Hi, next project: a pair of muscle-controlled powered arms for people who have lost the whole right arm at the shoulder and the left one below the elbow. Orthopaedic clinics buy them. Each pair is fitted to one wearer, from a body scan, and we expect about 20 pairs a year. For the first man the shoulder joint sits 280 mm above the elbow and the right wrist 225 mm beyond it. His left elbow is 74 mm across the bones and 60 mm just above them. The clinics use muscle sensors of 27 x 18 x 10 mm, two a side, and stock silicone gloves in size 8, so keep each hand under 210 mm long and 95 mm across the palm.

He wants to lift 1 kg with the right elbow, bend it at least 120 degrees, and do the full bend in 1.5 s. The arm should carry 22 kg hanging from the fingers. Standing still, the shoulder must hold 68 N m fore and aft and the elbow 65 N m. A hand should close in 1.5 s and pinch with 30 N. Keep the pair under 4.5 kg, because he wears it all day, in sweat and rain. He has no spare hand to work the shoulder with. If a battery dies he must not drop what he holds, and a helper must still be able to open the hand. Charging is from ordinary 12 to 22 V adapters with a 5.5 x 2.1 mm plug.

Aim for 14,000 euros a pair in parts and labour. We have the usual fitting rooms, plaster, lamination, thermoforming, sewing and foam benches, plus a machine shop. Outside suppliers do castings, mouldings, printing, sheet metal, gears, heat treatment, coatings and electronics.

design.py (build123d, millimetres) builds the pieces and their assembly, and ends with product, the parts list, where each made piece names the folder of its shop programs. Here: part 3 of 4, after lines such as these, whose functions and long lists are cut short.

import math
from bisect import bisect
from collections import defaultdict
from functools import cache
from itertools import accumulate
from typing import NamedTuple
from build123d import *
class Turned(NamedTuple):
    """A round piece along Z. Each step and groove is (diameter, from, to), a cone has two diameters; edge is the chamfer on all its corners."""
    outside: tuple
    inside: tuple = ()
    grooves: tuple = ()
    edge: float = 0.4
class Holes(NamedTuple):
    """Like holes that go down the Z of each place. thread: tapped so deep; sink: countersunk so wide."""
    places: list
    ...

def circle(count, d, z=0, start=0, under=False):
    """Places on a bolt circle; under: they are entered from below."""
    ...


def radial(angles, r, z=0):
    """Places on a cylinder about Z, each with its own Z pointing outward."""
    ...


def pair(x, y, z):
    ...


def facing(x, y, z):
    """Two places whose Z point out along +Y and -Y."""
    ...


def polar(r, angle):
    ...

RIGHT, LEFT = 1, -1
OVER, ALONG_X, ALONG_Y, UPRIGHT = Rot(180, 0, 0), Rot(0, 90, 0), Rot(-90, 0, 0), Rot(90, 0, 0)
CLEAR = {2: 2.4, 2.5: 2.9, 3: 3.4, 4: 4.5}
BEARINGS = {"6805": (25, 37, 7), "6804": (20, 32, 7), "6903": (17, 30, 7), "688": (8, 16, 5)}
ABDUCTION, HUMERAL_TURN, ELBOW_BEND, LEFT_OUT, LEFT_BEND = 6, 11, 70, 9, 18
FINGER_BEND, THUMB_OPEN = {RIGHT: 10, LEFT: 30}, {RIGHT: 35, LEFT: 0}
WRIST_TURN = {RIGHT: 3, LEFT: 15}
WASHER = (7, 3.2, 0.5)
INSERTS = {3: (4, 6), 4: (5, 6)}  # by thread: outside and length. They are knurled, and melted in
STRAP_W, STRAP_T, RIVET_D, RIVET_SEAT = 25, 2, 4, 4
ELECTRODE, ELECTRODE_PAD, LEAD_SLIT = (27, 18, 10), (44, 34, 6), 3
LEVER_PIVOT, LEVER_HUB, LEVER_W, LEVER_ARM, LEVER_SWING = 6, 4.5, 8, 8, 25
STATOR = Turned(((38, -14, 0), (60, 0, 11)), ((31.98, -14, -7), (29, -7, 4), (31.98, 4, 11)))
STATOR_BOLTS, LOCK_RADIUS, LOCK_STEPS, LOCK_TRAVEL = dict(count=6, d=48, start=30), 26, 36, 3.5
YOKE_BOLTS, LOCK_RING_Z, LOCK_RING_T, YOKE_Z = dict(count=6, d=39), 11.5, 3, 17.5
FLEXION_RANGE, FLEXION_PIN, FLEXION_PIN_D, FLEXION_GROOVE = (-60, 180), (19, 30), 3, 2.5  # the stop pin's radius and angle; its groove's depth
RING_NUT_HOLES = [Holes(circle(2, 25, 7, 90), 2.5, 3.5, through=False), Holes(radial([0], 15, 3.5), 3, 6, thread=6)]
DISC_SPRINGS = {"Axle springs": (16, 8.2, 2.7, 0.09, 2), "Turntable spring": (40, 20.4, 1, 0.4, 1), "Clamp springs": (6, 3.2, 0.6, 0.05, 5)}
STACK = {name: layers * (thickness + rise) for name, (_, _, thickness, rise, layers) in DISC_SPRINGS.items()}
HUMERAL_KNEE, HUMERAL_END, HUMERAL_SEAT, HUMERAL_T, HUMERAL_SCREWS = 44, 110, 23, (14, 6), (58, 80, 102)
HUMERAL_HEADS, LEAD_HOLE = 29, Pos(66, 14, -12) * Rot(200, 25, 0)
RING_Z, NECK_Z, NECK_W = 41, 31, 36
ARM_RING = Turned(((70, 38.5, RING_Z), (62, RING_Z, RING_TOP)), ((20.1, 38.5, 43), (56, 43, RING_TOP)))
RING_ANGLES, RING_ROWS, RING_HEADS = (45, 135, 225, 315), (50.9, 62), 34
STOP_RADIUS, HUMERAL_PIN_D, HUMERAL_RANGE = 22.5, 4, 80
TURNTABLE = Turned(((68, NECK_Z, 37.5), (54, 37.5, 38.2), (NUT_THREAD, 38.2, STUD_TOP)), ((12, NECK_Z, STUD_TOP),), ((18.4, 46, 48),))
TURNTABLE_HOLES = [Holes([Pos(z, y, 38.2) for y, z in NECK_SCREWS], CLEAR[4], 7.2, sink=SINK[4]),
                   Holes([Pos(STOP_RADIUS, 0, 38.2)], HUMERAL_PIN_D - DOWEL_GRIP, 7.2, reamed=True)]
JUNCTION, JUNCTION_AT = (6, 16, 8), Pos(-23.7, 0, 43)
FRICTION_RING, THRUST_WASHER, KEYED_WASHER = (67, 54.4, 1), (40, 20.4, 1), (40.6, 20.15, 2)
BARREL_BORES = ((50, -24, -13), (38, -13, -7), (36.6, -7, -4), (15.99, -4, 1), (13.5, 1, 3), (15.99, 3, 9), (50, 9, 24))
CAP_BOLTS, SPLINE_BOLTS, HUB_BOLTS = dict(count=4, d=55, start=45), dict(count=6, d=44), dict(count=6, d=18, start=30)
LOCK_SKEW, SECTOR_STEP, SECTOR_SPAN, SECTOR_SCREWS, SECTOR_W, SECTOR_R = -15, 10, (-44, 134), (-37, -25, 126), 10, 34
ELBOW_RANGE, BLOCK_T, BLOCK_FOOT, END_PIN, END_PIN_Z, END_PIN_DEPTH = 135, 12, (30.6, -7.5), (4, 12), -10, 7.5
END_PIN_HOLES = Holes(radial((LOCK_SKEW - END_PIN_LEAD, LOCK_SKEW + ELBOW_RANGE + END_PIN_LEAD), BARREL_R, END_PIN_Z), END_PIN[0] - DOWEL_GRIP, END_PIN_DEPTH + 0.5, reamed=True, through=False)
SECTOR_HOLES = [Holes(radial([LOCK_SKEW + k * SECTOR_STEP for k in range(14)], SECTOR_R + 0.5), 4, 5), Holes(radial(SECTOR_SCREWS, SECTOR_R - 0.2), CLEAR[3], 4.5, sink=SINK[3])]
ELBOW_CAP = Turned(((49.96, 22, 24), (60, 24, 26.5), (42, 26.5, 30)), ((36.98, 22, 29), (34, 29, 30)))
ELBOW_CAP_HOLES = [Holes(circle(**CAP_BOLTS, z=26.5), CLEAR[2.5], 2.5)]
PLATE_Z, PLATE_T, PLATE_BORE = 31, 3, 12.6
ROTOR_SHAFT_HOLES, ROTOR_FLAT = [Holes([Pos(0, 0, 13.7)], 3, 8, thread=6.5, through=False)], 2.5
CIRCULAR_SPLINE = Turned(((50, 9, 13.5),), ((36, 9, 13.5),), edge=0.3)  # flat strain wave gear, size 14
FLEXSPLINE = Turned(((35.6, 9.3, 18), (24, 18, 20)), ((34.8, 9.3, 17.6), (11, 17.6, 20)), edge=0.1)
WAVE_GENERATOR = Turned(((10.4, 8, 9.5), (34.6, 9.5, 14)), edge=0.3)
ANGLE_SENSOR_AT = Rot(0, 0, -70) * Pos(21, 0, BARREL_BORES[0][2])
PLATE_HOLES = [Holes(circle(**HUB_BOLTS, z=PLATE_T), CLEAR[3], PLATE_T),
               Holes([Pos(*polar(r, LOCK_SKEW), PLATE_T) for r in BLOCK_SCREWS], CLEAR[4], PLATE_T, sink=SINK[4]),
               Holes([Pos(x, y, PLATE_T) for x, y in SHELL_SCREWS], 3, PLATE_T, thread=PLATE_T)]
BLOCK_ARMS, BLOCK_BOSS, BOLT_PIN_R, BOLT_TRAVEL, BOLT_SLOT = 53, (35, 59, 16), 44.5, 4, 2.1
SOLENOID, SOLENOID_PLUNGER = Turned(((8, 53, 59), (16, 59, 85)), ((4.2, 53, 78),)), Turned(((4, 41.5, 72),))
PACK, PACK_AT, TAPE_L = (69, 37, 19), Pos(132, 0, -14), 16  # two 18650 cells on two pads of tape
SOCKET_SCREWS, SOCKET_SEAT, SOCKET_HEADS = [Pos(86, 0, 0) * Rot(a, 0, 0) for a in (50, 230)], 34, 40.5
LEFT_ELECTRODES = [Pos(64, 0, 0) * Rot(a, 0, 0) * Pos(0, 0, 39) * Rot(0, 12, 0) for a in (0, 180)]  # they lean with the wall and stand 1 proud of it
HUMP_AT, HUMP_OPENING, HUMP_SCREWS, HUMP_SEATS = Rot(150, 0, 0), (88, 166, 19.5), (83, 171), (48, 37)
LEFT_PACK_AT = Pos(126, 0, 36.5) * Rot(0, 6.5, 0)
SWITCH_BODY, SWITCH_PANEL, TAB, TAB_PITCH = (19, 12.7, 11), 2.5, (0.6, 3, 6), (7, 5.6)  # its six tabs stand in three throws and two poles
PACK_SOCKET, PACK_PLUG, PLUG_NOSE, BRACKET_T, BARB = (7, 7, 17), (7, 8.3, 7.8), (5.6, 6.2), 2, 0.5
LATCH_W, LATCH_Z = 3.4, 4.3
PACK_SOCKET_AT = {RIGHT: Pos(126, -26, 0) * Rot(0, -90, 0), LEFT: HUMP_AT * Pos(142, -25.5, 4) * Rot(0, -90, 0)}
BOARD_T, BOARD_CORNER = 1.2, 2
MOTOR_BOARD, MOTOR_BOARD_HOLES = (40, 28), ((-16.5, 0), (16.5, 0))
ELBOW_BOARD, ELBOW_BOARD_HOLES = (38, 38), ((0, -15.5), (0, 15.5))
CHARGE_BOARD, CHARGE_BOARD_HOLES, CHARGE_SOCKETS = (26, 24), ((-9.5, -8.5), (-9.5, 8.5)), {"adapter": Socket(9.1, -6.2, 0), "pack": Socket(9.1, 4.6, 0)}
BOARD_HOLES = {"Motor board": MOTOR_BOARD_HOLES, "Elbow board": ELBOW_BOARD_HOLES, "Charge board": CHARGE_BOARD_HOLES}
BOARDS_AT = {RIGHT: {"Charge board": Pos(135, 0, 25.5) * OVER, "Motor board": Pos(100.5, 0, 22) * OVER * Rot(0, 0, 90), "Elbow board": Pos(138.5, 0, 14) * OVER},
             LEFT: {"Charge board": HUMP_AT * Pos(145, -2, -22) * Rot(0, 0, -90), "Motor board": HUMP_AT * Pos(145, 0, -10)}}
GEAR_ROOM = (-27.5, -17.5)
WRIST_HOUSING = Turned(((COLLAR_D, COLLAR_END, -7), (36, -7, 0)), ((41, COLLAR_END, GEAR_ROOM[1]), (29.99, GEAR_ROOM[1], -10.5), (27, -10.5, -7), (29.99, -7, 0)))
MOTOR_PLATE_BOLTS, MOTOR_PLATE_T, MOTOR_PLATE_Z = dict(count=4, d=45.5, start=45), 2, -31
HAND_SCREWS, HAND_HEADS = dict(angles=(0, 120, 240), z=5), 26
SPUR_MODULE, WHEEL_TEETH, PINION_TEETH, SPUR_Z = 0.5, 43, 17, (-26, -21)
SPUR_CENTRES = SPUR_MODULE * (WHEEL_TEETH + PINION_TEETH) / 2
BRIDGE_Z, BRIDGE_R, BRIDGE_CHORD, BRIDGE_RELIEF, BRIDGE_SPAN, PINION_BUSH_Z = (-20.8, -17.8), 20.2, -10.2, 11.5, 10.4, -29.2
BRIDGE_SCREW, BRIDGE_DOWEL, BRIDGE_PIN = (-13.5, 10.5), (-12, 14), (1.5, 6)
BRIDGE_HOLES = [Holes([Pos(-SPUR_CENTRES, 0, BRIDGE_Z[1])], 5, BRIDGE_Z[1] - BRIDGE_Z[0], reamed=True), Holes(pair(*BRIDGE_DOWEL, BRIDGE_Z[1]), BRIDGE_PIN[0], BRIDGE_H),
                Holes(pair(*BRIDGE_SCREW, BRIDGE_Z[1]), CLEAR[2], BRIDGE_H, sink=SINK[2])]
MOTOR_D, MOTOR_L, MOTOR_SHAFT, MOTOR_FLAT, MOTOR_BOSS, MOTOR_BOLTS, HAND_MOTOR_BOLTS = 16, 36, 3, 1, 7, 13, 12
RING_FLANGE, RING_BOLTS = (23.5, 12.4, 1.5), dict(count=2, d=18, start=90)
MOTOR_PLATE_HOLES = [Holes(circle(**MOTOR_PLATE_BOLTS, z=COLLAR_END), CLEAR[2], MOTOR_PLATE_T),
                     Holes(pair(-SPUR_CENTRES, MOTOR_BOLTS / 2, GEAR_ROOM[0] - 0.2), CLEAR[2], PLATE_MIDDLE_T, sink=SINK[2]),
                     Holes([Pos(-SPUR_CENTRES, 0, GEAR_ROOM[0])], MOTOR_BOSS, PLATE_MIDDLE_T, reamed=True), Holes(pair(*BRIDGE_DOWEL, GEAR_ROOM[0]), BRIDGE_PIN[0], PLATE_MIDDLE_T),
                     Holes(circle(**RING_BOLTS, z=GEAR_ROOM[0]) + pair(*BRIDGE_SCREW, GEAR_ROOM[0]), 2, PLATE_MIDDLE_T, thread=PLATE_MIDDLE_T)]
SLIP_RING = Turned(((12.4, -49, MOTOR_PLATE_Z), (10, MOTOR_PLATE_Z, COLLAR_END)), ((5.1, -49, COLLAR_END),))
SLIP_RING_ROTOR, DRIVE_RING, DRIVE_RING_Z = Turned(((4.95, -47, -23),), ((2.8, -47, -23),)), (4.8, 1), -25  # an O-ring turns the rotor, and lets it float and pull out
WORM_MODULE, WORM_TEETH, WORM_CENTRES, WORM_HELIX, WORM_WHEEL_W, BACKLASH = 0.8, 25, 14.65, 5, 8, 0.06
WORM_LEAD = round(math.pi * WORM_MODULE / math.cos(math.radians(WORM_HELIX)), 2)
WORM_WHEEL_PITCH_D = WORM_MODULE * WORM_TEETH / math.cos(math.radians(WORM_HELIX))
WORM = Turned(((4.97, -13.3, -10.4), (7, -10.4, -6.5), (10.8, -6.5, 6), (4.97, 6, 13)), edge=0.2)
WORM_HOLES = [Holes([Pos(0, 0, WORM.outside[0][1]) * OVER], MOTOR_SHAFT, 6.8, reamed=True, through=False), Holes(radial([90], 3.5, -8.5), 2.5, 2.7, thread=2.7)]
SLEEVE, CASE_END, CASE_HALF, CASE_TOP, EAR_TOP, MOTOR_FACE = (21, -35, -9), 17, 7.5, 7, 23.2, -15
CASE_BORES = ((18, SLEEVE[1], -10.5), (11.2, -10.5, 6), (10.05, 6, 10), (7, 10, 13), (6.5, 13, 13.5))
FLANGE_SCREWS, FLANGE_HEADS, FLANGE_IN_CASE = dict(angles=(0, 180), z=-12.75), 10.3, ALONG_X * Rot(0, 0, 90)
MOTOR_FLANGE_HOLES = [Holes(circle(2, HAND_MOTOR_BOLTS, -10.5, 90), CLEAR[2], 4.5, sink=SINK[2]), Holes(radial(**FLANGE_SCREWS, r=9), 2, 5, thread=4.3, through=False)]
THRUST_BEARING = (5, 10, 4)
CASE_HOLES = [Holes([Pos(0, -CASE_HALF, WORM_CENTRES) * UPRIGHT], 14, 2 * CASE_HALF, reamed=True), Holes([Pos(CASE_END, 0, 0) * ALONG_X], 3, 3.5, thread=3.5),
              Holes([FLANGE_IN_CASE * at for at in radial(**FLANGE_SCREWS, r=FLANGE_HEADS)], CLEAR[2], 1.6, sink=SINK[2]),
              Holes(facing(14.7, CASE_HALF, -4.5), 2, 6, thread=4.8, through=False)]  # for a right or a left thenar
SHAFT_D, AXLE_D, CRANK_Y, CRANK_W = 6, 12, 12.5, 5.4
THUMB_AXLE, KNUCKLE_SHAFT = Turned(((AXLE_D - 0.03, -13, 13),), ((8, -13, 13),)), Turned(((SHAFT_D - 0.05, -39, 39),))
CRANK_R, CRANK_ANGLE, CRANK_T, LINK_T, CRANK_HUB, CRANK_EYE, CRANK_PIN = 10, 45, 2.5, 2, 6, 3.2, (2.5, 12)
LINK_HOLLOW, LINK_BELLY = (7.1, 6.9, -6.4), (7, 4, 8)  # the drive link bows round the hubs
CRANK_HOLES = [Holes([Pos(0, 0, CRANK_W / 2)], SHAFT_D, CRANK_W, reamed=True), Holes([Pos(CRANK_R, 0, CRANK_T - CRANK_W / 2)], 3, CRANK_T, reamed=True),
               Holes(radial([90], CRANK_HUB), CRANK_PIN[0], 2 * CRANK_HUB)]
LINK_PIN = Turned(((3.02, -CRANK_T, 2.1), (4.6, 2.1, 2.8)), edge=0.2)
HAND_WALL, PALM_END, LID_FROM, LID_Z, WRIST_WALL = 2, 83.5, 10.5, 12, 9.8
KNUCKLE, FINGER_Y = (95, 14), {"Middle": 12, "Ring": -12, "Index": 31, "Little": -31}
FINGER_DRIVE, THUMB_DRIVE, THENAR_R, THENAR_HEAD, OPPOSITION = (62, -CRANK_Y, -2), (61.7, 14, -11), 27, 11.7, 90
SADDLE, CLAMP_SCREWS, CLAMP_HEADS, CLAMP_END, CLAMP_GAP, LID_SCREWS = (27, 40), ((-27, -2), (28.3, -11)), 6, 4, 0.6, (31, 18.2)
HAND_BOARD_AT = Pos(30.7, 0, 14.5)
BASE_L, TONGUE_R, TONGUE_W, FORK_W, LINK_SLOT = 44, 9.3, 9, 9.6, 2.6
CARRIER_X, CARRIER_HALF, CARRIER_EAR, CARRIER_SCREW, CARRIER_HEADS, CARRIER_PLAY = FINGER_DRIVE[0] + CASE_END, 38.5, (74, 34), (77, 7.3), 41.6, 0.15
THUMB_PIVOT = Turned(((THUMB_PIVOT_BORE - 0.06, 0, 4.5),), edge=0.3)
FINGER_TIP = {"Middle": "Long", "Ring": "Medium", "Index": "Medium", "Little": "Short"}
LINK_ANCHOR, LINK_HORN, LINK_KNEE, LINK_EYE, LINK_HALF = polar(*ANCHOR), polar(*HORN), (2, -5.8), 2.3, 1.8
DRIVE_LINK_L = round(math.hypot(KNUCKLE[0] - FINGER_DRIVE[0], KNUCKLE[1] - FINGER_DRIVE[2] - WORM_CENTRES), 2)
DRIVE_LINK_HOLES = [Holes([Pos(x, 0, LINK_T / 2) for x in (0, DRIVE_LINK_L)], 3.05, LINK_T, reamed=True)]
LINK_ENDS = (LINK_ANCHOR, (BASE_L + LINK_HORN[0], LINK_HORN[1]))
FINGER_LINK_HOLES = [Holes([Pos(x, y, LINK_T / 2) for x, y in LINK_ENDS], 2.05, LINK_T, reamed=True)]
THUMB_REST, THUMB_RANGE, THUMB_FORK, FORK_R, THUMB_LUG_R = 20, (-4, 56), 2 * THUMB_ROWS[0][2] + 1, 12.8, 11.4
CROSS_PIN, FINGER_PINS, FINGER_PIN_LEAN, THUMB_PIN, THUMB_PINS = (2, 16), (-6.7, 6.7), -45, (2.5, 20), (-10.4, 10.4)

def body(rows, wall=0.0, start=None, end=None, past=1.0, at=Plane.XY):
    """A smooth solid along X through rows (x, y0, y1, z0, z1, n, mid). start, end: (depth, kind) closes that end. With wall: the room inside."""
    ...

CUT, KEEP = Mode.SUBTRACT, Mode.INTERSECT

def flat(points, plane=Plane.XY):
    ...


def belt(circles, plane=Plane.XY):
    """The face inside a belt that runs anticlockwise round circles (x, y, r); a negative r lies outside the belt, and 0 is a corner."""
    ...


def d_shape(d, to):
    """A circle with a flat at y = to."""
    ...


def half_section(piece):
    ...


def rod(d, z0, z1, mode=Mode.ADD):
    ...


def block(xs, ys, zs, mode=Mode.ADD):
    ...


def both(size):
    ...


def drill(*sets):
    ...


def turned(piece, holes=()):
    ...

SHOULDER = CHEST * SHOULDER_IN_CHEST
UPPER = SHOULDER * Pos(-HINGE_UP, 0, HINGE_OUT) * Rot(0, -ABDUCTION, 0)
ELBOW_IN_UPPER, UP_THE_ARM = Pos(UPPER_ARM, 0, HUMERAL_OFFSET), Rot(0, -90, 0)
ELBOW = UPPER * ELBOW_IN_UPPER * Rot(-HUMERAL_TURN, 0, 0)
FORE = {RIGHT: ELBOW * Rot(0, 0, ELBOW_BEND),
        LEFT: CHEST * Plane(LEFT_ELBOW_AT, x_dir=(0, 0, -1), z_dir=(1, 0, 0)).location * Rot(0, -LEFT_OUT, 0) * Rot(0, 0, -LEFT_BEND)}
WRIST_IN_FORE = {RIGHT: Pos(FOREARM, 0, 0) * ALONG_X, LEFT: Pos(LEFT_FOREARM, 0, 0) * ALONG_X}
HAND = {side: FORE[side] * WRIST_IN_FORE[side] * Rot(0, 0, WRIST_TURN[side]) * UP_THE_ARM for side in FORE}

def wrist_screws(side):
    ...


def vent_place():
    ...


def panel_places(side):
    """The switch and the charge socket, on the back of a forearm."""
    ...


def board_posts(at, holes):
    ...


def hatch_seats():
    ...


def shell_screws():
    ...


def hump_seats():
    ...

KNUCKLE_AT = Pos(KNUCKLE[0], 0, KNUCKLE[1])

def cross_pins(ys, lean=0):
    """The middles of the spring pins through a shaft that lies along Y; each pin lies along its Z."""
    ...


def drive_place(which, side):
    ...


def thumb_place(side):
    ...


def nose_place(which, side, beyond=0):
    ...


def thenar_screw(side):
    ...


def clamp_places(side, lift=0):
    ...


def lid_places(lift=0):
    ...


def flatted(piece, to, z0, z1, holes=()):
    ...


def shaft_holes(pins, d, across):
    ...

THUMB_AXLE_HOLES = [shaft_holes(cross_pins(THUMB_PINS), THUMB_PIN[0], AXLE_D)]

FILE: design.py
KNUCKLE_SHAFT_HOLES = [shaft_holes(cross_pins([y + off for y in FINGER_Y.values() for off in FINGER_PINS], FINGER_PIN_LEAN), CROSS_PIN[0], SHAFT_D),
                       shaft_holes(cross_pins([0], CRANK_ANGLE), CRANK_PIN[0], SHAFT_D)]


def make_thumb_axle():
    return turned(THUMB_AXLE, THUMB_AXLE_HOLES)


def make_knuckle_shaft():
    return turned(KNUCKLE_SHAFT, KNUCKLE_SHAFT_HOLES)


def crank_outline():
    return belt([(0, 0, CRANK_HUB), (CRANK_R, 0, CRANK_EYE)], Plane.XY.offset(-CRANK_W / 2))


def make_crank():
    with BuildPart() as part:
        extrude(crank_outline(), CRANK_T, dir=(0, 0, 1))
        rod(2 * CRANK_HUB, *both(CRANK_W))
        drill(*CRANK_HOLES)
    return part.part


def make_drive_link():
    far = lambda x, y, r: (DRIVE_LINK_L - x, y, r)
    with BuildPart() as part:
        extrude(belt([(0, 0, CRANK_EYE), LINK_BELLY, far(*LINK_BELLY), far(0, 0, CRANK_EYE), far(*LINK_HOLLOW), LINK_HOLLOW]), LINK_T / 2, both=True)
        drill(*DRIVE_LINK_HOLES)
    return part.part


def make_link_pin():
    return turned(LINK_PIN)


def make_finger_link():
    anchor, horn = LINK_ENDS
    with BuildPart() as part:
        extrude(belt([(*anchor, LINK_EYE), (*LINK_KNEE, LINK_HALF), (*horn, LINK_EYE), (1.2, -1.4, -2.5)]), LINK_T / 2, both=True)
        drill(*FINGER_LINK_HOLES)
    return part.part


def bare_board(size, holes):
    with BuildPart() as part:
        with BuildSketch():
            RectangleRounded(*size, BOARD_CORNER)
            with Locations(*holes):
                Circle(1.35, mode=CUT)
        extrude(amount=BOARD_T)
    return part.part


def make_motor_board():
    return bare_board(MOTOR_BOARD, MOTOR_BOARD_HOLES)


def make_elbow_board():
    return bare_board(ELBOW_BOARD, ELBOW_BOARD_HOLES)


def make_charge_board():
    return bare_board(CHARGE_BOARD, CHARGE_BOARD_HOLES)


# ---------------------------------------------------------------- Bought pieces

KEYS = {2: 1.5, 2.5: 2, 3: 2.5, 4: 3, 8: 6}
CAP_HEADS, BUTTON_HEADS, PAN_HEADS = {2: 3.8, 2.5: 4.5, 3: 5.5, 4: 7}, {3: (5.7, 1.65), 4: (7.6, 2.2), 8: (14, 4.4)}, {2.2: (4.2, 1.8)}


def make_screw(kind, d, length):
    shank, key = [(0, -length), (0.38 * d, -length), (d / 2, -length + 0.12 * d)], KEYS.get(d, 1.5) * (1 if kind == "ISO4762" else 0.8)
    if kind == "ISO4762":
        r = CAP_HEADS[d] / 2
        head = [(d / 2, 0), (r, 0), (r, 0.9 * d), (0.9 * r, d), (0, d)]
    elif kind == "ISO10642":
        head = [(d / 2, -0.62 * d), (1.12 * d, 0), (0, 0)]
    elif kind == "ISO4026":
        head, key = [(d / 2, 0), (0, 0)], d / 2
    else:
        across, high = (BUTTON_HEADS if kind == "ISO7380" else PAN_HEADS)[d]
        head = [(d / 2, 0), (across / 2, 0), (across / 2, 0.2 * high), (0.44 * across, 0.55 * high), (0.26 * across, high), (0, high)]
    with BuildPart() as part:
        revolve(flat(shank + head, Plane.XZ), Axis.Z)
        with BuildSketch(Plane.XY.offset(head[-1][1])):
            RegularPolygon(key / 2, 6, major_radius=False)
        extrude(amount=-0.4 * d, mode=CUT)
    return part.part


def make_pin(d, length):
    return turned(Turned(((d, 0, length),), edge=0.2))


def make_insert(d):
    outside, length = INSERTS[d]
    return turned(Turned(((outside, -length, 0),), ((d, -length, 0),), edge=0))


def make_rivet():
    grip = STRAP_T + RIVET_SEAT
    head = [(RIVET_D / 2, 0), (3.5, 0), (3.1, 1.1), (1.9, 2), (0, 2.4)]
    with BuildPart() as part:
        revolve(flat([(r, -grip - z) for r, z in head[::-1]] + head, Plane.XZ), Axis.Z)
    return part.part


def make_bearing_ring(size, outer):
    bore, outside, width = BEARINGS[size]
    split, race = bore + 0.32 * (outside - bore), outside - 0.3 * (outside - bore)
    if outer:
        return turned(Turned(((outside, 0, width),), ((race, 0, 0.3), (split + 0.1, 0.3, width - 0.3), (race, width - 0.3, width)), edge=0.2))
    return turned(Turned(((split, 0, width),), ((bore, 0, width),), edge=0.2))


def make_e_clip():
    with BuildPart() as part:
        with BuildSketch():
            Circle(9.25)
            Circle(4.5, mode=CUT)
            add(flat([(0, 0), (2.2, -3.9), (10, -4.6), (10, 4.6), (2.2, 3.9)]), mode=CUT)
        extrude(amount=1.1)
    return part.part


def make_thin_nut():
    with BuildPart() as part:
        with BuildSketch():
            RegularPolygon(6.5, 6, major_radius=False)
            Circle(4, mode=CUT)
        extrude(amount=4)
    return part.part


def make_jack():
    return turned(Turned(((6.5, -13, -8), (8, -8, 0), (10, 0, 2)), edge=0.3), [Holes([Pos(0, 0, 2)], 5.6, 9)])


def barbs(across, panel, width):
    """Two spring ears that catch behind a panel."""
    for s in (1, -1):
        extrude(flat([(s * across / 2, -panel), (s * (across / 2 + BARB), -panel), (s * across / 2, -panel - 4)], Plane.XZ), width / 2, both=True)


def make_rocker():
    long, wide, deep = SWITCH_BODY
    with BuildPart() as part:
        block(both(long), both(wide), (-deep, 0))
        with GridLocations(*TAB_PITCH, 3, 2):
            block(both(TAB[0]), both(TAB[1]), (-deep - TAB[2], -deep))
        block(both(21), both(15), (0, 2))
        barbs(long, SWITCH_PANEL, 6)
        extrude(flat([(-8.3, 2), (8.3, 2), (8.3, 5), (0, 3.3), (-8.3, 3)], Plane.XZ), 5, both=True)
    return part.part


def make_pack_socket():
    (wide, high, long), (nose, mouth) = PACK_SOCKET, PLUG_NOSE
    with BuildPart() as part:
        block(both(wide), both(high), (mouth - long, mouth))
        block(both(wide + 4), both(high), (0, 1))
        barbs(wide, BRACKET_T, 4)
        extrude(flat([(high / 2, LATCH_Z), (high / 2 + BARB, LATCH_Z), (high / 2, mouth)], Plane.YZ), LATCH_W / 4, both=True)
        block(both(nose), both(nose), (0, mouth), CUT)
    return part.part


def make_pack_plug():
    (wide, high, long), (nose, mouth) = PACK_PLUG, PLUG_NOSE
    with BuildPart() as part:
        block(both(nose), both(nose), (0, mouth))
        block(both(wide), both(high), (mouth, mouth + long))
        block(both(LATCH_W), (PACK_SOCKET[1] / 2, high / 2 + 1.3), (mouth / 2, mouth + long))  # its latch, without the thumb lever
        block(both(LATCH_W), (PACK_SOCKET[1] / 2, high / 2), (LATCH_Z, mouth), CUT)
    return part.part


def rounded_box(size, radius, down=False):
    with BuildPart() as part:
        with BuildSketch():
            RectangleRounded(*size[:2], radius)
        extrude(amount=-size[2] if down else size[2])
    return part.part


def make_electrode():
    """Three steel contacts face the skin, on +Z."""
    with BuildPart() as part:
        with BuildSketch():
            RectangleRounded(*ELECTRODE[:2], 4)
        extrude(amount=ELECTRODE[2] - 0.6)
        for x in (-9, 0, 9):
            block((x - 2, x + 2), both(11), (0, ELECTRODE[2]))
    return part.part


def make_pack():
    with BuildPart() as part:
        with BuildSketch(Plane.YZ):
            SlotOverall(*PACK[1:])
        extrude(amount=PACK[0] / 2, both=True)
    return part.part


def make_gear_motor(bolts):
    with BuildPart() as part:
        revolve(half_section(Turned(((MOTOR_D - 0.4, -MOTOR_L, -16), (MOTOR_D, -16, 0)), edge=0.3)), Axis.Z)
        rod(MOTOR_BOSS - 0.02, 0, 1.5)
        with Locations(*circle(2, bolts, start=90)):
            rod(2, -4, 0, CUT)
        rod(MOTOR_SHAFT + 0.1, -9, 2, CUT)
    return part.part


def make_disc_springs(name):
    """Its layers lean in turn, and the last one's inner edge is on top. Nested discs are drawn as one layer"""
    outer, bore, thickness, rise, layers = DISC_SPRINGS[name]
    with BuildPart() as part:
        with BuildSketch(Plane.XZ):
            for k in range(layers):
                z = k * (thickness + rise)
                low, high = (outer / 2, bore / 2)[::1 if (layers - k) % 2 else -1]
                land = math.copysign(0.3, high - low)
                add(flat([(low, z), (low + land, z), (high, z + rise), (high, z + rise + thickness), (high - land, z + rise + thickness), (low, z + thickness)][::1 if land > 0 else -1]))
        revolve(axis=Axis.Z)
    return part.part


def make_thrust_bearing(housing):
    """A thrust ball bearing's shaft washer with the balls and cage, or its housing washer."""
    bore, outside, height = THRUST_BEARING
    return turned(Turned(((outside, 2.75, height),), ((bore + 0.2, 2.75, height),), edge=0.15) if housing else Turned(((outside - 0.2, 0, 2.75),), ((bore, 0, 2.75),), edge=0.15))


def make_slip_ring():
    with BuildPart() as part:
        revolve(half_section(SLIP_RING), Axis.Z)
        with BuildSketch(Plane.XY.offset(MOTOR_PLATE_Z)):
            SlotOverall(*RING_FLANGE[:2], rotation=90)
            Circle(SLIP_RING.inside[0][0] / 2, mode=CUT)
        extrude(amount=-RING_FLANGE[2])
        drill(Holes(circle(**RING_BOLTS, z=MOTOR_PLATE_Z), CLEAR[2], RING_FLANGE[2]))
    return part.part


def make_o_ring(bore, cord):
    with BuildPart() as part:
        Torus((bore + cord) / 2, cord / 2)
    return part.part


def make_motor_shaft(length):
    return flatted(Turned(((MOTOR_SHAFT - 0.01, -8.9, length),), edge=0.2), MOTOR_FLAT, 2, length)


def make_flexspline():
    return turned(FLEXSPLINE, [Holes(circle(**HUB_BOLTS, z=FLEXSPLINE.outside[-1][2]), CLEAR[3], 2.4)])


def make_wave_generator():
    with BuildPart() as part:
        revolve(half_section(WAVE_GENERATOR), Axis.Z)
        extrude(d_shape(6.02, ROTOR_FLAT + 0.02), 20, both=True, mode=CUT)
    return part.part


def make_solenoid():
    with BuildPart() as part:
        revolve(half_section(SOLENOID._replace(inside=())), Axis.Z)
        rod(*SOLENOID.inside[0], CUT)
    return part.part


def make_solenoid_plunger():
    return turned(SOLENOID_PLUNGER, [Holes(radial([90], 4, BOLT_PIN_R), 2, 8)])


def make_circular_spline():
    return turned(CIRCULAR_SPLINE, [Holes(circle(**SPLINE_BOLTS, z=CIRCULAR_SPLINE.outside[0][2]), CLEAR[3], 4.5)])


# ---------------------------------------------------------------- Assembly: where each copy lies, what it moves with, and how it goes in

places, bodies, joins, joints, stops, loops, couples, bends, drives, tools, cables = defaultdict(list), defaultdict(list), [], [], [], [], [], [], [], [], []
NAME = {RIGHT: "right", LEFT: "left"}
STILL = "harness"  # the left prosthesis counts to it too, though the wearer's own shoulder and elbow move that one
SCREW_KINDS = {"Cap screw": "ISO4762", "Button screw": "ISO7380", "Countersunk screw": "ISO10642", "Set screw": "ISO4026", "Tapping screw": "TAPPING"}
screws_used = {}  # every screw in a metal thread goes in with medium thread locker


def point(at, *xyz):
    return list((at * Pos(*xyz)).position)


def heading(at, *xyz):
    return list((at * Pos(*xyz)).position - at.position)


def copy(piece, at, body):
    places[piece].append(at)
    bodies[body].append(f"{piece}-{len(places[piece])}")
    return bodies[body][-1]


class Bench:
    """Steps of assembly. Places are in the bench's axes; each way out is in the axes of what is put."""

    def __init__(self, name, at, body):
        self.name, self.at, self.body, self.steps = name, at, body, []

    def step(self, names, at, way):
        if isinstance(way, list):
            self.steps.append({"put": names, "path": [heading(at, *move) for move in way]})
        else:
            self.steps.append({"put": names, "from": heading(at, *Vector(way).normalized()), "travel": round(Vector(way).length)})

    def put(self, piece, place=Location(), way=(0, 0, 40), body=None, **held):
        """held: press, glue, snap or stake = the copy or copies that it is joined to."""
        name = copy(piece, self.at * place, body or self.body)
        self.step([name], self.at * place, way)
        for how, others in held.items():
            joins.extend([name, other, how] for other in ([others] if isinstance(others, str) else others))
        return name

    def unit(self, parts, place, way):
        """The parts of one bought unit, each with its body."""
        names = [copy(piece, self.at * place, body) for piece, body in parts]
        self.step(names, self.at * place, way)
        return names

    def bearing(self, size, place, way, inner, outer):
        return self.unit([(f"Bearing {size} inner ring", inner), (f"Bearing {size} outer ring", outer)], place, (0, 0, way))

    def screws(self, kind, d, length, spots, travel=40, body=None):
        piece = f"{kind} {'' if kind == 'Tapping screw' else 'M'}{d}x{length}"
        screws_used[piece] = (SCREW_KINDS[kind], d, length)
        return [self.put(piece, at, (0, 0, travel) if isinstance(travel, int) else travel, body) for at in spots]

    def take(self, other, way):
        self.steps.append({"group": other.name, "steps": other.steps})
        self.step(["@" + other.name], self.at, way)


def pressed(*pairs):
    """Bearings on their seats. Shafts are drawn at the bearing's bore, and are a light press within a hundredth of it"""
    joins.extend([a, b, "press"] for a, b in pairs)


def joint(name, on, moves, at, axis=(0, 0, 1), kind="hinge", **more):
    joints.append({"name": name, "type": kind, "on": on, "moves": moves, "at": point(at), "axis": heading(at, *axis), **more})


def ring_nut(bench, place, way):
    nut = Bench(f"{bench.name} nut", bench.at * place, bench.body)
    name = nut.put("Ring nut")
    nut.screws("Set screw", 3, 5, RING_NUT_HOLES[1].places)
    bench.take(nut, way)
    return name


def build_shoulder():
    bench, rotor = Bench("shoulder joint", SHOULDER, STILL), Bench("shoulder rotor", SHOULDER, "shoulder")
    stator = bench.put("Stator")
    bearings = [bench.bearing("6804", Pos(0, 0, STATOR.inside[2][1]), 30, "shoulder", STILL)]
    plunger = bench.put("Plunger", Pos(-LOCK_RADIUS, 0, 0), body="shoulder plunger")
    stud = bench.put("Wire stud", Pos(-LOCK_RADIUS, 0, 0), (0, 0, -40), "shoulder plunger")
    spindle = rotor.put("Spindle")
    ring = rotor.put("Lock ring", Pos(0, 0, LOCK_RING_Z + LOCK_RING_T) * OVER, (0, 0, 50))
    pin = rotor.put("Dowel 3x8", Pos(*polar(*FLEXION_PIN), YOKE_Z - 8.5), (0, 0, 20), press=spindle)
    rotor.put("Yoke")
    rotor.screws("Countersunk screw", 3, 10, circle(**YOKE_BOLTS, z=LOCK_RING_Z, under=True))
    # the spindle is pressed into the outboard bearing alone, whose inner ring stands on a tube that reaches through the empty seat
    bench.take(rotor, (0, 0, 50))
    # a flat punch presses both rings of the inboard bearing at once; the stator is screwed to the nest, and an anvil backs the spindle
    bearings.append(bench.bearing("6804", Pos(0, 0, STATOR.inside[0][1]), -30, "shoulder", STILL))
    bench.body = "shoulder"
    ring_nut(bench, Pos(0, 0, STATOR.inside[0][1]) * OVER, (0, 0, -30))
    pressed(*((inner, spindle) for inner, _ in bearings), *((outer, stator) for _, outer in bearings))
    joint("shoulder lock", STILL, "shoulder plunger", SHOULDER * Pos(-LOCK_RADIUS, 0, 0), (0, 0, -1), "slide", range=[0, LOCK_TRAVEL])
    joint("shoulder flexion", STILL, "shoulder", SHOULDER, range=list(FLEXION_RANGE), after={"chin lever": LEVER_SWING}, holds_by=[plunger, ring])
    stops.extend([{"joint": "shoulder lock", "at": 0, "between": [plunger, ring]}, {"joint": "shoulder lock", "at": LOCK_TRAVEL, "between": [stud, "Sheath stop-1"]},
                  *({"joint": "shoulder flexion", "at": end, "between": [pin, stator]} for end in FLEXION_RANGE)])
    return bench

def build_elbow():
    bench = Bench("elbow", ELBOW, "elbow")
    barrel = bench.put("Elbow body")
    bearings = [bench.bearing("688", Pos(0, 0, BARREL_BORES[3][1]), -40, "elbow rotor", "elbow")]
    stator = bench.put("Elbow stator", way=(0, 0, -40), glue=barrel)
    rotor = Bench("elbow rotor", ELBOW, "elbow rotor")
    shaft = rotor.put("Rotor shaft")
    magnets = rotor.put("Elbow rotor", way=(0, 0, -20), glue=shaft)
    # the shaft is pressed into the motor's bearing alone, whose inner ring stands on a tube that reaches through the empty seat
    bench.take(rotor, (0, 0, -50))
    # a flat punch presses both rings of the reducer's bearing at once; the barrel stands on its end, and an anvil backs the shaft
    bearings.append(bench.bearing("688", Pos(0, 0, BARREL_BORES[5][1]), 40, "elbow rotor", "elbow"))
    pressed(*((inner, shaft) for inner, _ in bearings), *((outer, barrel) for _, outer in bearings))
    wave = bench.put("Wave generator", body="elbow rotor")
    bench.put("Washer M3", Pos(0, 0, WAVE_GENERATOR.outside[1][2]), body="elbow rotor")
    bench.screws("Button screw", 3, 6, [Pos(0, 0, WAVE_GENERATOR.outside[1][2] + 0.5)], body="elbow rotor")
    bench.put("Circular spline")
    bench.screws("Cap screw", 3, 10, circle(**SPLINE_BOLTS, z=CIRCULAR_SPLINE.outside[0][2]))
    in_fore = Rot(0, 0, ELBOW_BEND)
    bench.put("Angle sensor", ANGLE_SENSOR_AT, (0, 0, -30), glue=barrel)
    for hub, turn, way in (("Output hub", Location(), 40), ("Idler hub", OVER, -40)):
        end = Bench(hub.lower(), ELBOW * turn, "elbow")
        cap = end.put("Elbow cap")
        inner, outer = end.bearing("6805", Pos(0, 0, ELBOW_CAP.inside[0][1]), -20, "forearm", "elbow")
        hub = end.put(hub, turn * in_fore * turn, (0, 0, -30), "forearm")
        pressed((inner, hub), (outer, cap))
        if way > 0:
            cup = end.put("Flexspline", in_fore, (0, 0, -30), "forearm")
            end.screws("Button screw", 3, 6, [in_fore * at for at in circle(**HUB_BOLTS, z=FLEXSPLINE.inside[0][2], under=True)], body="forearm")
        else:
            end.put("Angle magnet", way=(0, 0, -20), body="forearm", glue=hub)
            end.put("Grommet", way=(0, 0, -20), body="forearm", glue=hub)
        bench.take(end, (0, 0, way))
        bench.screws("Cap screw", 2.5, 8, [turn * at for at in ELBOW_CAP_HOLES[0].places])
    bench.put("Lock sector", way=(0, 0, 60))
    bench.screws("Countersunk screw", 3, 8, SECTOR_HOLES[1].places)
    end_pins = [bench.put("Dowel 4x12", at * Pos(0, 0, -END_PIN_DEPTH), press=barrel) for at in END_PIN_HOLES.places]

    # the turntable, and the arm ring that turns on it: a disc spring squeezes both acetal rings with 900 N, which hold 8 N m of the 6 that the loaded forearm asks
    table = bench.put("Turntable", UP_THE_ARM)
    bench.screws("Countersunk screw", 4, 12, [UP_THE_ARM * at for at in TURNTABLE_HOLES[0].places])
    pin = bench.put("Dowel 4x12", UP_THE_ARM * Pos(STOP_RADIUS, 0, NECK_Z), press=table)
    bench.put("Friction ring", UP_THE_ARM * Pos(0, 0, TURNTABLE.outside[1][1]))
    in_upper = Rot(HUMERAL_TURN, 0, 0) * UP_THE_ARM
    ring = bench.put("Arm ring", in_upper, body="upper arm")
    z = ARM_RING.inside[0][2]
    for piece, height in (("Thrust washer", THRUST_WASHER[2]), ("Keyed washer", KEYED_WASHER[2]), ("Turntable spring", STACK["Turntable spring"])):
        bench.put(piece, UP_THE_ARM * Pos(0, 0, z))
        z += height
    ring_nut(bench, in_upper * Pos(0, 0, z) * Rot(0, 0, RING_ANGLES[0] + 180), (-40, 0, 0))  # its set screw is reached through a ring screw's hole
    bench.put("Connector block", in_upper * JUNCTION_AT, body="upper arm", glue=ring)

    # the forearm's frame: two side plates and the lock between them
    lock = Bench("elbow lock", ELBOW * in_fore * Rot(0, 0, LOCK_SKEW), "forearm")
    housing = lock.put("Lock block", UPRIGHT)
    coil, core = lock.unit([("Lock solenoid", "forearm"), ("Solenoid plunger", "elbow bolt")], ALONG_X, (0, 0, 40))
    lock.put("Lock bolt", ALONG_X, (0, 0, -30), "elbow bolt", glue=core)
    cross = lock.put("Spring pin 2x16", Pos(BOLT_PIN_R, -8, 0) * ALONG_Y, (0, 0, 30), "elbow bolt", press=core)
    bench.take(lock, (*polar(40, ELBOW_BEND + LOCK_SKEW), 0))
    for s, plate in ((1, "Outer side plate"), (-1, "Inner side plate")):
        face = in_fore * Pos(0, 0, s * (PLATE_Z + PLATE_T))
        bench.put(plate, face * Pos(0, 0, -PLATE_T * (s > 0)), (0, 0, 30 * s), "forearm")
        spots = lambda holes: [face * Pos(at.position.X, at.position.Y) * Rot(90 - 90 * s, 0, 0) for at in holes.places]
        bench.screws("Button screw", 3, 8, spots(PLATE_HOLES[0]), body="forearm")
        bench.screws("Countersunk screw", 4, 10, spots(PLATE_HOLES[1]), body="forearm")

    turn = [-HUMERAL_RANGE - HUMERAL_TURN, HUMERAL_RANGE - HUMERAL_TURN]
    joint("humeral rotation", "upper arm", "elbow", ELBOW, (-1, 0, 0), range=turn, holds_by=["Friction ring-1", ring])
    bend = [-ELBOW_BEND, ELBOW_RANGE - ELBOW_BEND]
    joint("elbow", "elbow", "forearm", ELBOW, range=bend, after={"elbow lock": BOLT_TRAVEL})
    joint("elbow rotor", "elbow", "elbow rotor", ELBOW)
    joint("elbow lock", "forearm", "elbow bolt", lock.at, (1, 0, 0), "slide", range=[0, BOLT_TRAVEL])
    stops.extend([*({"joint": "humeral rotation", "at": at, "between": [pin, ring]} for at in turn), *({"joint": "elbow lock", "at": at, "between": [cross, housing]} for at in (0, BOLT_TRAVEL))])
    stops.extend({"joint": "elbow", "at": at, "between": [housing, end]} for at, end in zip(bend, end_pins))
    couples.append({"follows": "elbow rotor", "drive": "elbow", "ratio": -100, "between": [wave, cup], "unit": True})
    # 0.1 and 0.19 N m x 100 x 0.7. The brake is the sprung bolt, which drops in each 10 degrees; the motor takes the load off it before the solenoid draws it
    drives.extend([{"joint": "elbow", "by": [stator, magnets], "rated": 7, "peak": 13, "speed": 112, "brake": True},
                   {"joint": "elbow lock", "by": [coil, core], "rated": 7, "peak": 14, "speed": 100}])
    return bench


def build_wrist(side, fixed):
    n = NAME[side]
    palm, rotor, turn = f"{n} palm", f"{n} wrist rotor", Rot(0, 0, WRIST_TURN[side])
    bench = Bench(f"{n} wrist", FORE[side] * WRIST_IN_FORE[side], fixed)
    housing = bench.put("Wrist housing")
    bearings = [bench.bearing("6903", Pos(0, 0, WRIST_HOUSING.inside[3][1]), 30, palm, fixed)]
    # the shaft is pressed into the hand's bearing alone, whose inner ring stands on a tube that reaches through the empty seat
    shaft = bench.put("Wrist shaft", turn, body=palm)
    # a flat punch presses both rings of the wheel's bearing at once; the housing stands on its collar, and an anvil backs the shaft
    bearings.append(bench.bearing("6903", Pos(0, 0, WRIST_HOUSING.inside[1][1]), -30, palm, fixed))
    pressed(*((inner, shaft) for inner, _ in bearings), *((outer, housing) for _, outer in bearings))
    clutch = Bench(f"{n} wrist wheel", bench.at * turn, palm)
    wheel = clutch.put("Wrist wheel")
    clutch.put("Wrist clutch", way=(0, 0, -20), press=[wheel, shaft])
    bench.take(clutch, (0, 0, -30))
    bench.put("E-clip", turn * Pos(0, 0, SPUR_Z[0] - 1.1) * Rot(0, 0, 90), [(-9.5, 0, 0), (0, 0, -20)], palm)
    drive = Bench(f"{n} wrist drive", bench.at, fixed)
    plate = drive.put("Motor plate")
    drive.put("Worm bush", Pos(-SPUR_CENTRES, 0, PINION_BUSH_Z), press=plate)
    motor_at = Pos(-SPUR_CENTRES, 0, MOTOR_PLATE_Z)
    motor, output = drive.unit([("Wrist motor", fixed), ("Wrist motor shaft", rotor)], motor_at, (0, 0, -30))
    drive.screws("Countersunk screw", 2, 6, MOTOR_PLATE_HOLES[1].places)
    mesh = (180 - WRIST_TURN[side]) * WHEEL_TEETH / PINION_TEETH + 180 / PINION_TEETH
    pinion = drive.put("Wrist pinion", Pos(-SPUR_CENTRES, 0, 0) * Rot(0, 0, mesh), body=rotor)
    places["Wrist motor shaft"][-1] *= Rot(0, 0, mesh)
    for at in pair(*BRIDGE_DOWEL, GEAR_ROOM[0] - BRIDGE_PIN[1] / 2):
        drive.put("Spring pin 1.5x6", at, press=plate)
    drive.put("Pinion bridge", way=(0, 0, 20))
    drive.screws("Countersunk screw", 2, 12, BRIDGE_HOLES[2].places)
    _, brushes = drive.unit([("Slip ring", fixed), ("Slip ring rotor", palm)], Location(), (0, 0, -30))
    drive.screws("Cap screw", 2, 4, circle(**RING_BOLTS, z=MOTOR_PLATE_Z - RING_FLANGE[2], under=True))
    drive.put("Drive ring", Pos(0, 0, DRIVE_RING_Z), body=palm, press=[brushes, shaft])
    bench.take(drive, (0, 0, -30))
    bench.screws("Cap screw", 2, 6, circle(**MOTOR_PLATE_BOLTS, z=MOTOR_PLATE_Z, under=True), 50)
    joint(f"{n} wrist", fixed, palm, bench.at)
    joint(f"{n} wrist rotor", fixed, rotor, bench.at * motor_at)
    couples.append({"follows": f"{n} wrist rotor", "drive": f"{n} wrist", "ratio": -WHEEL_TEETH / PINION_TEETH, "between": [pinion, wheel]})
    # 0.3 and 0.65 N m x 43 / 17 x 0.92; the brake is the motor's back-drive clutch
    drives.append({"joint": f"{n} wrist", "by": [motor, output], "rated": 0.7, "peak": 1.5, "speed": 150, "brake": True})
    return bench


def build_worm_drive(name, at, fixed, moved, bend):
    """Gear case, motor and worm for the joint name, whose wheel is turned by bend about the case's Y."""
    bench, rotor = Bench(f"{name} drive", at, fixed), f"{name} worm"
    case = bench.put("Gear case")
    along = lambda x: Pos(x, 0, 0) * ALONG_X
    bench.put("Worm bush", along(CASE_BORES[3][1]), (0, 0, -60), press=case)
    for turn in (UPRIGHT, ALONG_Y):
        bench.put("Axle bush", Pos(0, 0, WORM_CENTRES) * turn, (0, 0, 20), press=case)
    bench.unit([("Thrust bearing shaft washer", rotor), ("Thrust bearing housing washer", fixed)], along(CASE_BORES[2][1]), (0, 0, -60))
    step = 360 / WORM_TEETH
    tooth = math.radians((90 - bend + step / 2) % step - step / 2) * WORM_WHEEL_PITCH_D / 2
    cartridge, spin = Bench(f"{name} motor", at * FLANGE_IN_CASE, fixed), Rot(0, 0, 90 - 360 * tooth / WORM_LEAD)
    cartridge.put("Motor flange")
    motor, output = cartridge.unit([("Hand motor", fixed), ("Hand motor shaft", rotor)], Pos(0, 0, MOTOR_FACE), (0, 0, -20))
    places["Hand motor shaft"][-1] *= spin
    cartridge.screws("Countersunk screw", 2, 8, MOTOR_FLANGE_HOLES[0].places)
    worm = cartridge.put("Worm", spin, body=rotor)
    cartridge.screws("Set screw", 2.5, 3, [spin * WORM_HOLES[1].places[0] * Pos(0, 0, MOTOR_FLAT + 3 - WORM.outside[1][0] / 2)], 20, rotor)
    bench.take(cartridge, (-60, 0, 0))
    bench.screws("Countersunk screw", 2, 5, CASE_HOLES[2].places, 20)
    wheel_at = Pos(0, 0, WORM_CENTRES) * Rot(0, bend, 0) * UPRIGHT
    clutch = Bench(f"{name} wheel", at * wheel_at, moved)
    wheel = clutch.put("Worm wheel")
    ring = clutch.put("Clutch ring", way=(0, 0, 20), press=wheel)
    bench.take(clutch, (0, 0, 30))
    joint(f"{name} worm", fixed, rotor, at, (1, 0, 0))
    couples.append({"follows": f"{name} worm", "drive": name, "ratio": WORM_TEETH, "between": [worm, wheel]})
    # 0.17 and 0.43 N m x 25 x 0.38: at stall 34 N on the fingertips, or 90 N round a handle. The greased worm holds by itself
    drives.append({"joint": name, "by": [motor, output], "rated": 1.6, "peak": 4, "speed": 73, "brake": True})
    return bench, case, ring, wheel_at


def finger_pose(bend):
    """With the knuckle bent so far: how far the middle joint bends, and how far the link has turned."""
    (ax, az), (hx, hz) = LINK_ENDS
    (px, pz), horn = polar(BASE_L, -bend), math.hypot(*LINK_HORN)
    span = math.hypot(ax - px, az - pz)
    angle = math.degrees(math.atan2(az - pz, ax - px) - math.acos((horn ** 2 + span ** 2 - math.dist(*LINK_ENDS) ** 2) / (2 * horn * span)))
    x, z = polar(horn, angle)
    middle = (math.degrees(math.atan2(LINK_HORN[1], LINK_HORN[0])) - angle - bend + 180) % 360 - 180
    return middle, math.degrees(math.atan2(hz - az, hx - ax) - math.atan2(pz + z - az, px + x - ax))


def build_hand(side):
    n, bend = NAME[side], FINGER_BEND[side]
    palm, crank, rod_body, fingers, carrier, thumb = (f"{n} {part}" for part in ("palm", "crank", "drive link", "finger bases", "thumb carrier", "thumb"))
    bench, to_thumb = Bench(f"{n} hand", HAND[side], palm), Rot(-90 * side, 0, 0)
    chassis = bench.put(f"{n.title()} palm")
    for at in clamp_places(side):
        bench.put("Insert M3", at, press=chassis)

    # finger drive: crank, link and rocker make a parallelogram
    drive, finger_case, clutch, _ = build_worm_drive(f"{n} fingers", HAND[side] * drive_place(FINGER_DRIVE, side), palm, crank, bend)
    drive.at = HAND[side]
    shafts = [Pos(x, 0, z) * Rot(0, bend, 0) for x, z in ((FINGER_DRIVE[0], FINGER_DRIVE[2] + WORM_CENTRES), KNUCKLE)]
    arms = [at * Rot(0, CRANK_ANGLE, 0) for at in shafts]
    pins = [Pos((at * Pos(CRANK_R, 0, 0)).position) for at in arms]
    axle = drive.put("Axle", arms[0] * to_thumb * Pos(0, 0, -CRANK_Y), (0, 0, -30), crank, press=clutch)
    levers = [drive.put("Crank", arms[0] * to_thumb, (0, 0, 20), crank)]
    drive.put("Spring pin 2.5x12", arms[0] * Pos(0, 0, -CRANK_PIN[1] / 2), (0, 0, 30), crank, press=[axle, levers[0]])
    slope = math.degrees(math.atan2(KNUCKLE[1] - FINGER_DRIVE[2] - WORM_CENTRES, KNUCKLE[0] - FINGER_DRIVE[0]))
    drive_link = drive.put("Drive link", pins[0] * Pos(0, 0.85 * side, 0) * Rot(0, -slope, 0) * UPRIGHT, (0, 0, -20 * side), rod_body)
    drive.put("Link pin", pins[0] * Pos(0, -0.2 * side, 0) * to_thumb, (0, 0, 20), crank, press=levers[0])
    levers.append(drive.put("Crank", arms[1] * to_thumb, (0, 0, -20), fingers))
    drive.put("Link pin", pins[1] * Pos(0, -0.2 * side, 0) * to_thumb, (0, 0, 20), fingers, press=levers[1])
    bench.take(drive, (0, 0, 50))
    at_rest = dict.fromkeys([f"{n} wrist", *(("shoulder flexion", "shoulder abduction", "humeral rotation", "elbow") if side == RIGHT else ())], 0)
    thumb_aside = {f"{n} thumb": THUMB_OPEN[side] - THUMB_RANGE[1], f"{n} opposition": OPPOSITION}
    joint(f"{n} fingers", palm, crank, HAND[side] * shafts[0], (0, 1, 0), range=[-bend, 90 - bend], after=at_rest | thumb_aside)
    joint(f"{n} knuckles", palm, fingers, HAND[side] * shafts[1], (0, 1, 0))
    joint(f"{n} drive link", crank, rod_body, HAND[side] * pins[0], (0, 1, 0))
    loops.append({"between": [rod_body, fingers], "at": point(HAND[side] * pins[1], 0, 0.85 * side, 0), "axis": heading(HAND[side], 0, 1, 0)})

    # thumb drive: its case swings in the saddle for opposition
    case_at, opening = drive_place(THUMB_DRIVE, side), -THUMB_REST - THUMB_OPEN[side]
    drive, case, clutch, wheel_at = build_worm_drive(f"{n} thumb", HAND[side] * case_at, carrier, thumb, opening)
    bench.take(drive, (0, 0, 60))
    knuckles = bench.put(f"{n.title()} carrier", way=(40, 0, 0))
    nose_screw, *_ = bench.screws("Countersunk screw", 3, 8, [nose_place(FINGER_DRIVE, side, PALM_END - CARRIER_X), *facing(CARRIER_SCREW[0], CARRIER_HEADS, CARRIER_SCREW[1])])
    pivot = bench.put("Thumb pivot", nose_place(THUMB_DRIVE, side), body=carrier)
    bench.screws("Countersunk screw", 3, 8, [nose_place(THUMB_DRIVE, side, THUMB_PIVOT.outside[0][2])], body=carrier)
    clamp = bench.put(f"{n.title()} clamp", way=[(0, 0, 14.5), (0, -1.6 * side, 0), (0, 0, 30)])
    for at in clamp_places(side, CLAMP_HEADS):
        bench.put("Washer M3", at, (0, 0, 50))
    solid, sprung = clamp_places(side, CLAMP_HEADS + WASHER[2])
    bench.screws("Cap screw", 3, 12, [solid], 50)
    bench.put("Clamp springs", sprung, (0, 0, 50))
    bench.screws("Cap screw", 3, 16, [sprung * Pos(0, 0, STACK["Clamp springs"])], 50)
    bench.put("Motor board", HAND_BOARD_AT)
    bench.screws("Tapping screw", 2.2, 6.5, board_posts(HAND_BOARD_AT * Pos(0, 0, BOARD_T), MOTOR_BOARD_HOLES))
    thenar = bench.put(f"{n.title()} thenar", way=(0, 40 * side, 0), body=carrier)
    in_thenar = bench.screws("Countersunk screw", 2, 8, [thenar_screw(side)], body=carrier)
    thumb_at, centred = thumb_place(side), Pos(0, 0, -CROSS_PIN[1] / 2)
    thumb_copy = bench.put("Thumb", thumb_at, (30, 0, 14), thumb)
    axle = bench.put("Thumb axle", case_at * wheel_at, (0, 0, 40 * side), thumb, press=clutch)
    for at in cross_pins(THUMB_PINS):
        bench.put("Spring pin 2.5x20", thumb_at * at * Pos(0, 0, -THUMB_PIN[1] / 2), (0, 0, 30), thumb, press=[axle, thumb_copy])
    joint(f"{n} opposition", palm, carrier, HAND[side] * case_at, (side, 0, 0), range=[0, OPPOSITION], holds_by=[clamp, case], after={f"{n} thumb": THUMB_OPEN[side] - 30})
    joint(f"{n} thumb", carrier, thumb, HAND[side] * case_at * Pos(0, 0, WORM_CENTRES), (0, 1, 0), range=[THUMB_OPEN[side] - THUMB_RANGE[1], THUMB_OPEN[side] - THUMB_RANGE[0]],
          after=at_rest | {f"{n} fingers": -bend})
    stops.extend({"joint": f"{n} thumb", "at": THUMB_OPEN[side] - end, "between": [thumb_copy, case]} for end in THUMB_RANGE)
    stops.extend({"joint": f"{n} opposition", "at": at, "between": [case, end]} for at, end in ((0, clamp), (OPPOSITION, chassis)))

    # fingers, the inner two first: a crossed link bends each middle joint
    middle, swing = finger_pose(bend)
    across = lambda x, z, length: Pos(x, -length / 2, z) * ALONG_Y
    bases, tips, links, glove = {}, [], [], []
    for finger, y in FINGER_Y.items():
        tip_body, link_body, out = f"{n} {finger.lower()} tip", f"{n} {finger.lower()} link", math.copysign(1, side * y)
        knuckle = Pos(0, side * y, 0) * KNUCKLE_AT
        base_at = knuckle * Rot(0, bend, 0)
        tip_at, anchor = base_at * Pos(BASE_L, 0, 0) * Rot(0, middle, 0), Pos(LINK_ANCHOR[0], 0, LINK_ANCHOR[1])
        end = Bench(tip_body, HAND[side], tip_body)
        tip = end.put(f"{FINGER_TIP[finger]} fingertip", tip_at)
        tips.append(tip)
        links.append(end.put("Finger link", knuckle * anchor * Rot(0, swing, 0) * anchor.inverse() * UPRIGHT, (-30, 0, 0), link_body))
        end.put("Grooved pin 2x8", tip_at * across(*LINK_HORN, 8), (0, 0, 20), press=tip)
        base = end.put("Finger base", base_at, (-70, 0, 0), fingers)
        bases[base] = base_at
        end.put("Grooved pin 3x16", base_at * across(BASE_L, 0, 16), (0, 0, 30), fingers, press=base)
        bench.take(end, tuple(heading(base_at, 40, 0, 0)))
        bench.put("Grooved pin 2x8", knuckle * across(*LINK_ANCHOR, 8), (0, 0, 40 * out), press=knuckles)
        glove.append((f"{FINGER_TIP[finger].lower()} tip", side * y, tip_body, [tip], [base]))
        joint(f"{n} {finger.lower()} middle", fingers, tip_body, HAND[side] * tip_at, (0, 1, 0))
        joint(link_body, palm, link_body, HAND[side] * knuckle * anchor, (0, 1, 0))
        loops.append({"between": [link_body, tip_body], "at": point(HAND[side] * tip_at, LINK_HORN[0], 0, LINK_HORN[1]), "axis": heading(HAND[side], 0, 1, 0)})
    shaft = bench.put("Knuckle shaft", shafts[1] * UPRIGHT, (0, 0, 90 * side), fingers)
    bench.put("Spring pin 2.5x12", arms[1] * Pos(0, 0, -CRANK_PIN[1] / 2), (0, 0, 30), fingers, press=[shaft, levers[1]])
    for base, base_at in bases.items():
        for at in cross_pins(FINGER_PINS, FINGER_PIN_LEAN):
            bench.put("Spring pin 2x16", base_at * at * centred, (0, 0, 30), fingers, press=[shaft, base])
    bench.put("Hand back")
    bench.screws("Tapping screw", 2.2, 6.5, lid_places(2))

    # the glove is stretched open and drawn on; its cuff grips the palm all round. Each section grips one link, and folds where the next one presses on it
    glove += [("palm", 0, palm, [chassis], [thumb_copy, *bases, *links, *tips[:3]]), ("thumb", 0, thumb, [thumb_copy], [chassis]),
              ("knuckles", 0, fingers, bases, [*tips, knuckles, chassis, thenar, *in_thenar, pivot, case, finger_case, nose_screw, drive_link])]
    sections = []
    for section, y, link, gripped, passed in glove:
        sections.append(copy(f"{n.title()} glove {section}", HAND[side] * Pos(0, y, 0), link))
        joins.extend([sections[-1], other, "press"] for other in gripped)
        bends.extend([sections[-1], other] for other in passed)
    tools.append({"on": chassis, "at": point(HAND[side], 110, 0, -25), "payload_kg": 1})
    return bench, {"put": sections, "in_place": "opened"}


def pack_plug_way(side, free):
    """Out of the bracket, to the forearm's middle, and through the opening."""
    return [(0, 0, free), (0, 20, 0), (-70 * side, 0, 0)]


def fit_forearm(bench, side, shell):
    """Boards, sockets, switch, wrist and hand go into a forearm's shell. Each board takes its plugs before it is screwed down."""
    for board, at in BOARDS_AT[side].items():
        bench.put(board, at, [(0, 0, 18), (0, -12, 0), (0, 0, 70)] if (side, board) == (RIGHT, "Motor board") else (0, 0, 90))
        bench.screws("Tapping screw", 2.2, 6.5, board_posts(at * Pos(0, 0, BOARD_T), BOARD_HOLES[board]), 90)
    inlet = bench.put("Battery socket", PACK_SOCKET_AT[side], pack_plug_way(side, 12), snap=shell)
    switch, jack = panel_places(side)
    bench.put("Power switch", switch, snap=shell)
    bench.put("Charge socket", jack)
    bench.put("Socket nut", jack * Pos(0, 0, -7), [(0, 0, -12), (70, 0, 0)])
    bench.take(build_wrist(side, bench.body), (80, 0, 0))
    bench.screws("Countersunk screw", 3, 8, wrist_screws(side))
    hand, gloving = build_hand(side)
    bench.take(hand, (40, 0, 0))
    bench.screws("Countersunk screw", 3, 12, [WRIST_IN_FORE[side] * Rot(0, 0, WRIST_TURN[side]) * at for at in radial(**HAND_SCREWS, r=HAND_HEADS)], body=f"{NAME[side]} palm")
    bench.steps.append(gloving)
    bench.put("Battery plug", PACK_SOCKET_AT[side], pack_plug_way(side, 7), snap=inlet)


def fit_battery(bench, cover, pack_at, seats):
    group = Bench(cover.lower(), bench.at, bench.body)
    lid = group.put(cover)
    group.put("Battery pack", pack_at, (0, 0, -40), glue=lid)  # on foam tape that peels off
    bench.take(group, tuple(heading(seats[0], 0, 0, 50)))
    bench.screws("Tapping screw", 2.2, 6.5, [at * Pos(0, 0, 2) for at in seats])


def build_right_forearm():
    lower = Bench("right forearm", FORE[RIGHT], "forearm")
    lower.steps = build_elbow().steps
    shell = lower.put("Forearm shell", way=(130, 0, 0))
    lower.screws("Countersunk screw", 3, 8, shell_screws())
    fit_forearm(lower, RIGHT, shell)
    fit_battery(lower, "Battery hatch", PACK_AT * OVER, hatch_seats())
    return lower


def build_upper_arm():
    arm = Bench("upper arm", UPPER, "upper arm")
    shell = arm.put("Upper arm shell")
    arm.put("Lead sleeve", LEAD_HOLE, (0, 0, 20), glue=shell)  # it is slit, and the mode switch's lead is laid in it
    arm.put("Vent plug", vent_place(), (0, 0, 20), press=shell)
    arm.put("Humeral plate", UPRIGHT, [(0, -13.5, 0), (-130, 0, 0)])
    arm.screws("Countersunk screw", 4, 12, [Pos(x, 0, HUMERAL_HEADS) for x in HUMERAL_SCREWS])
    return arm


def build_left_arm():
    bench = Bench("left arm", FORE[LEFT], STILL)
    shell = bench.put("Left shell")
    gasket = copy("Brim gasket", bench.at, STILL)
    bench.steps.append({"put": [gasket], "in_place": "poured"})
    joins.append([gasket, shell, "glue"])
    inner = Bench("left socket", FORE[LEFT], STILL)
    socket = inner.put("Left socket")
    for at in LEFT_ELECTRODES:
        inner.put("Electrode", at * OVER, (0, 0, -30), glue=socket)
    for at in SOCKET_SCREWS:
        inner.put("Insert M3", at * Pos(0, 0, SOCKET_SEAT), press=socket)
    bench.take(inner, (-170, 0, 0))
    bench.screws("Button screw", 3, 12, [at * Pos(0, 0, SOCKET_HEADS) for at in SOCKET_SCREWS])
    fit_forearm(bench, LEFT, shell)
    fit_battery(bench, "Battery cover", HUMP_AT * LEFT_PACK_AT, hump_seats())
    return bench
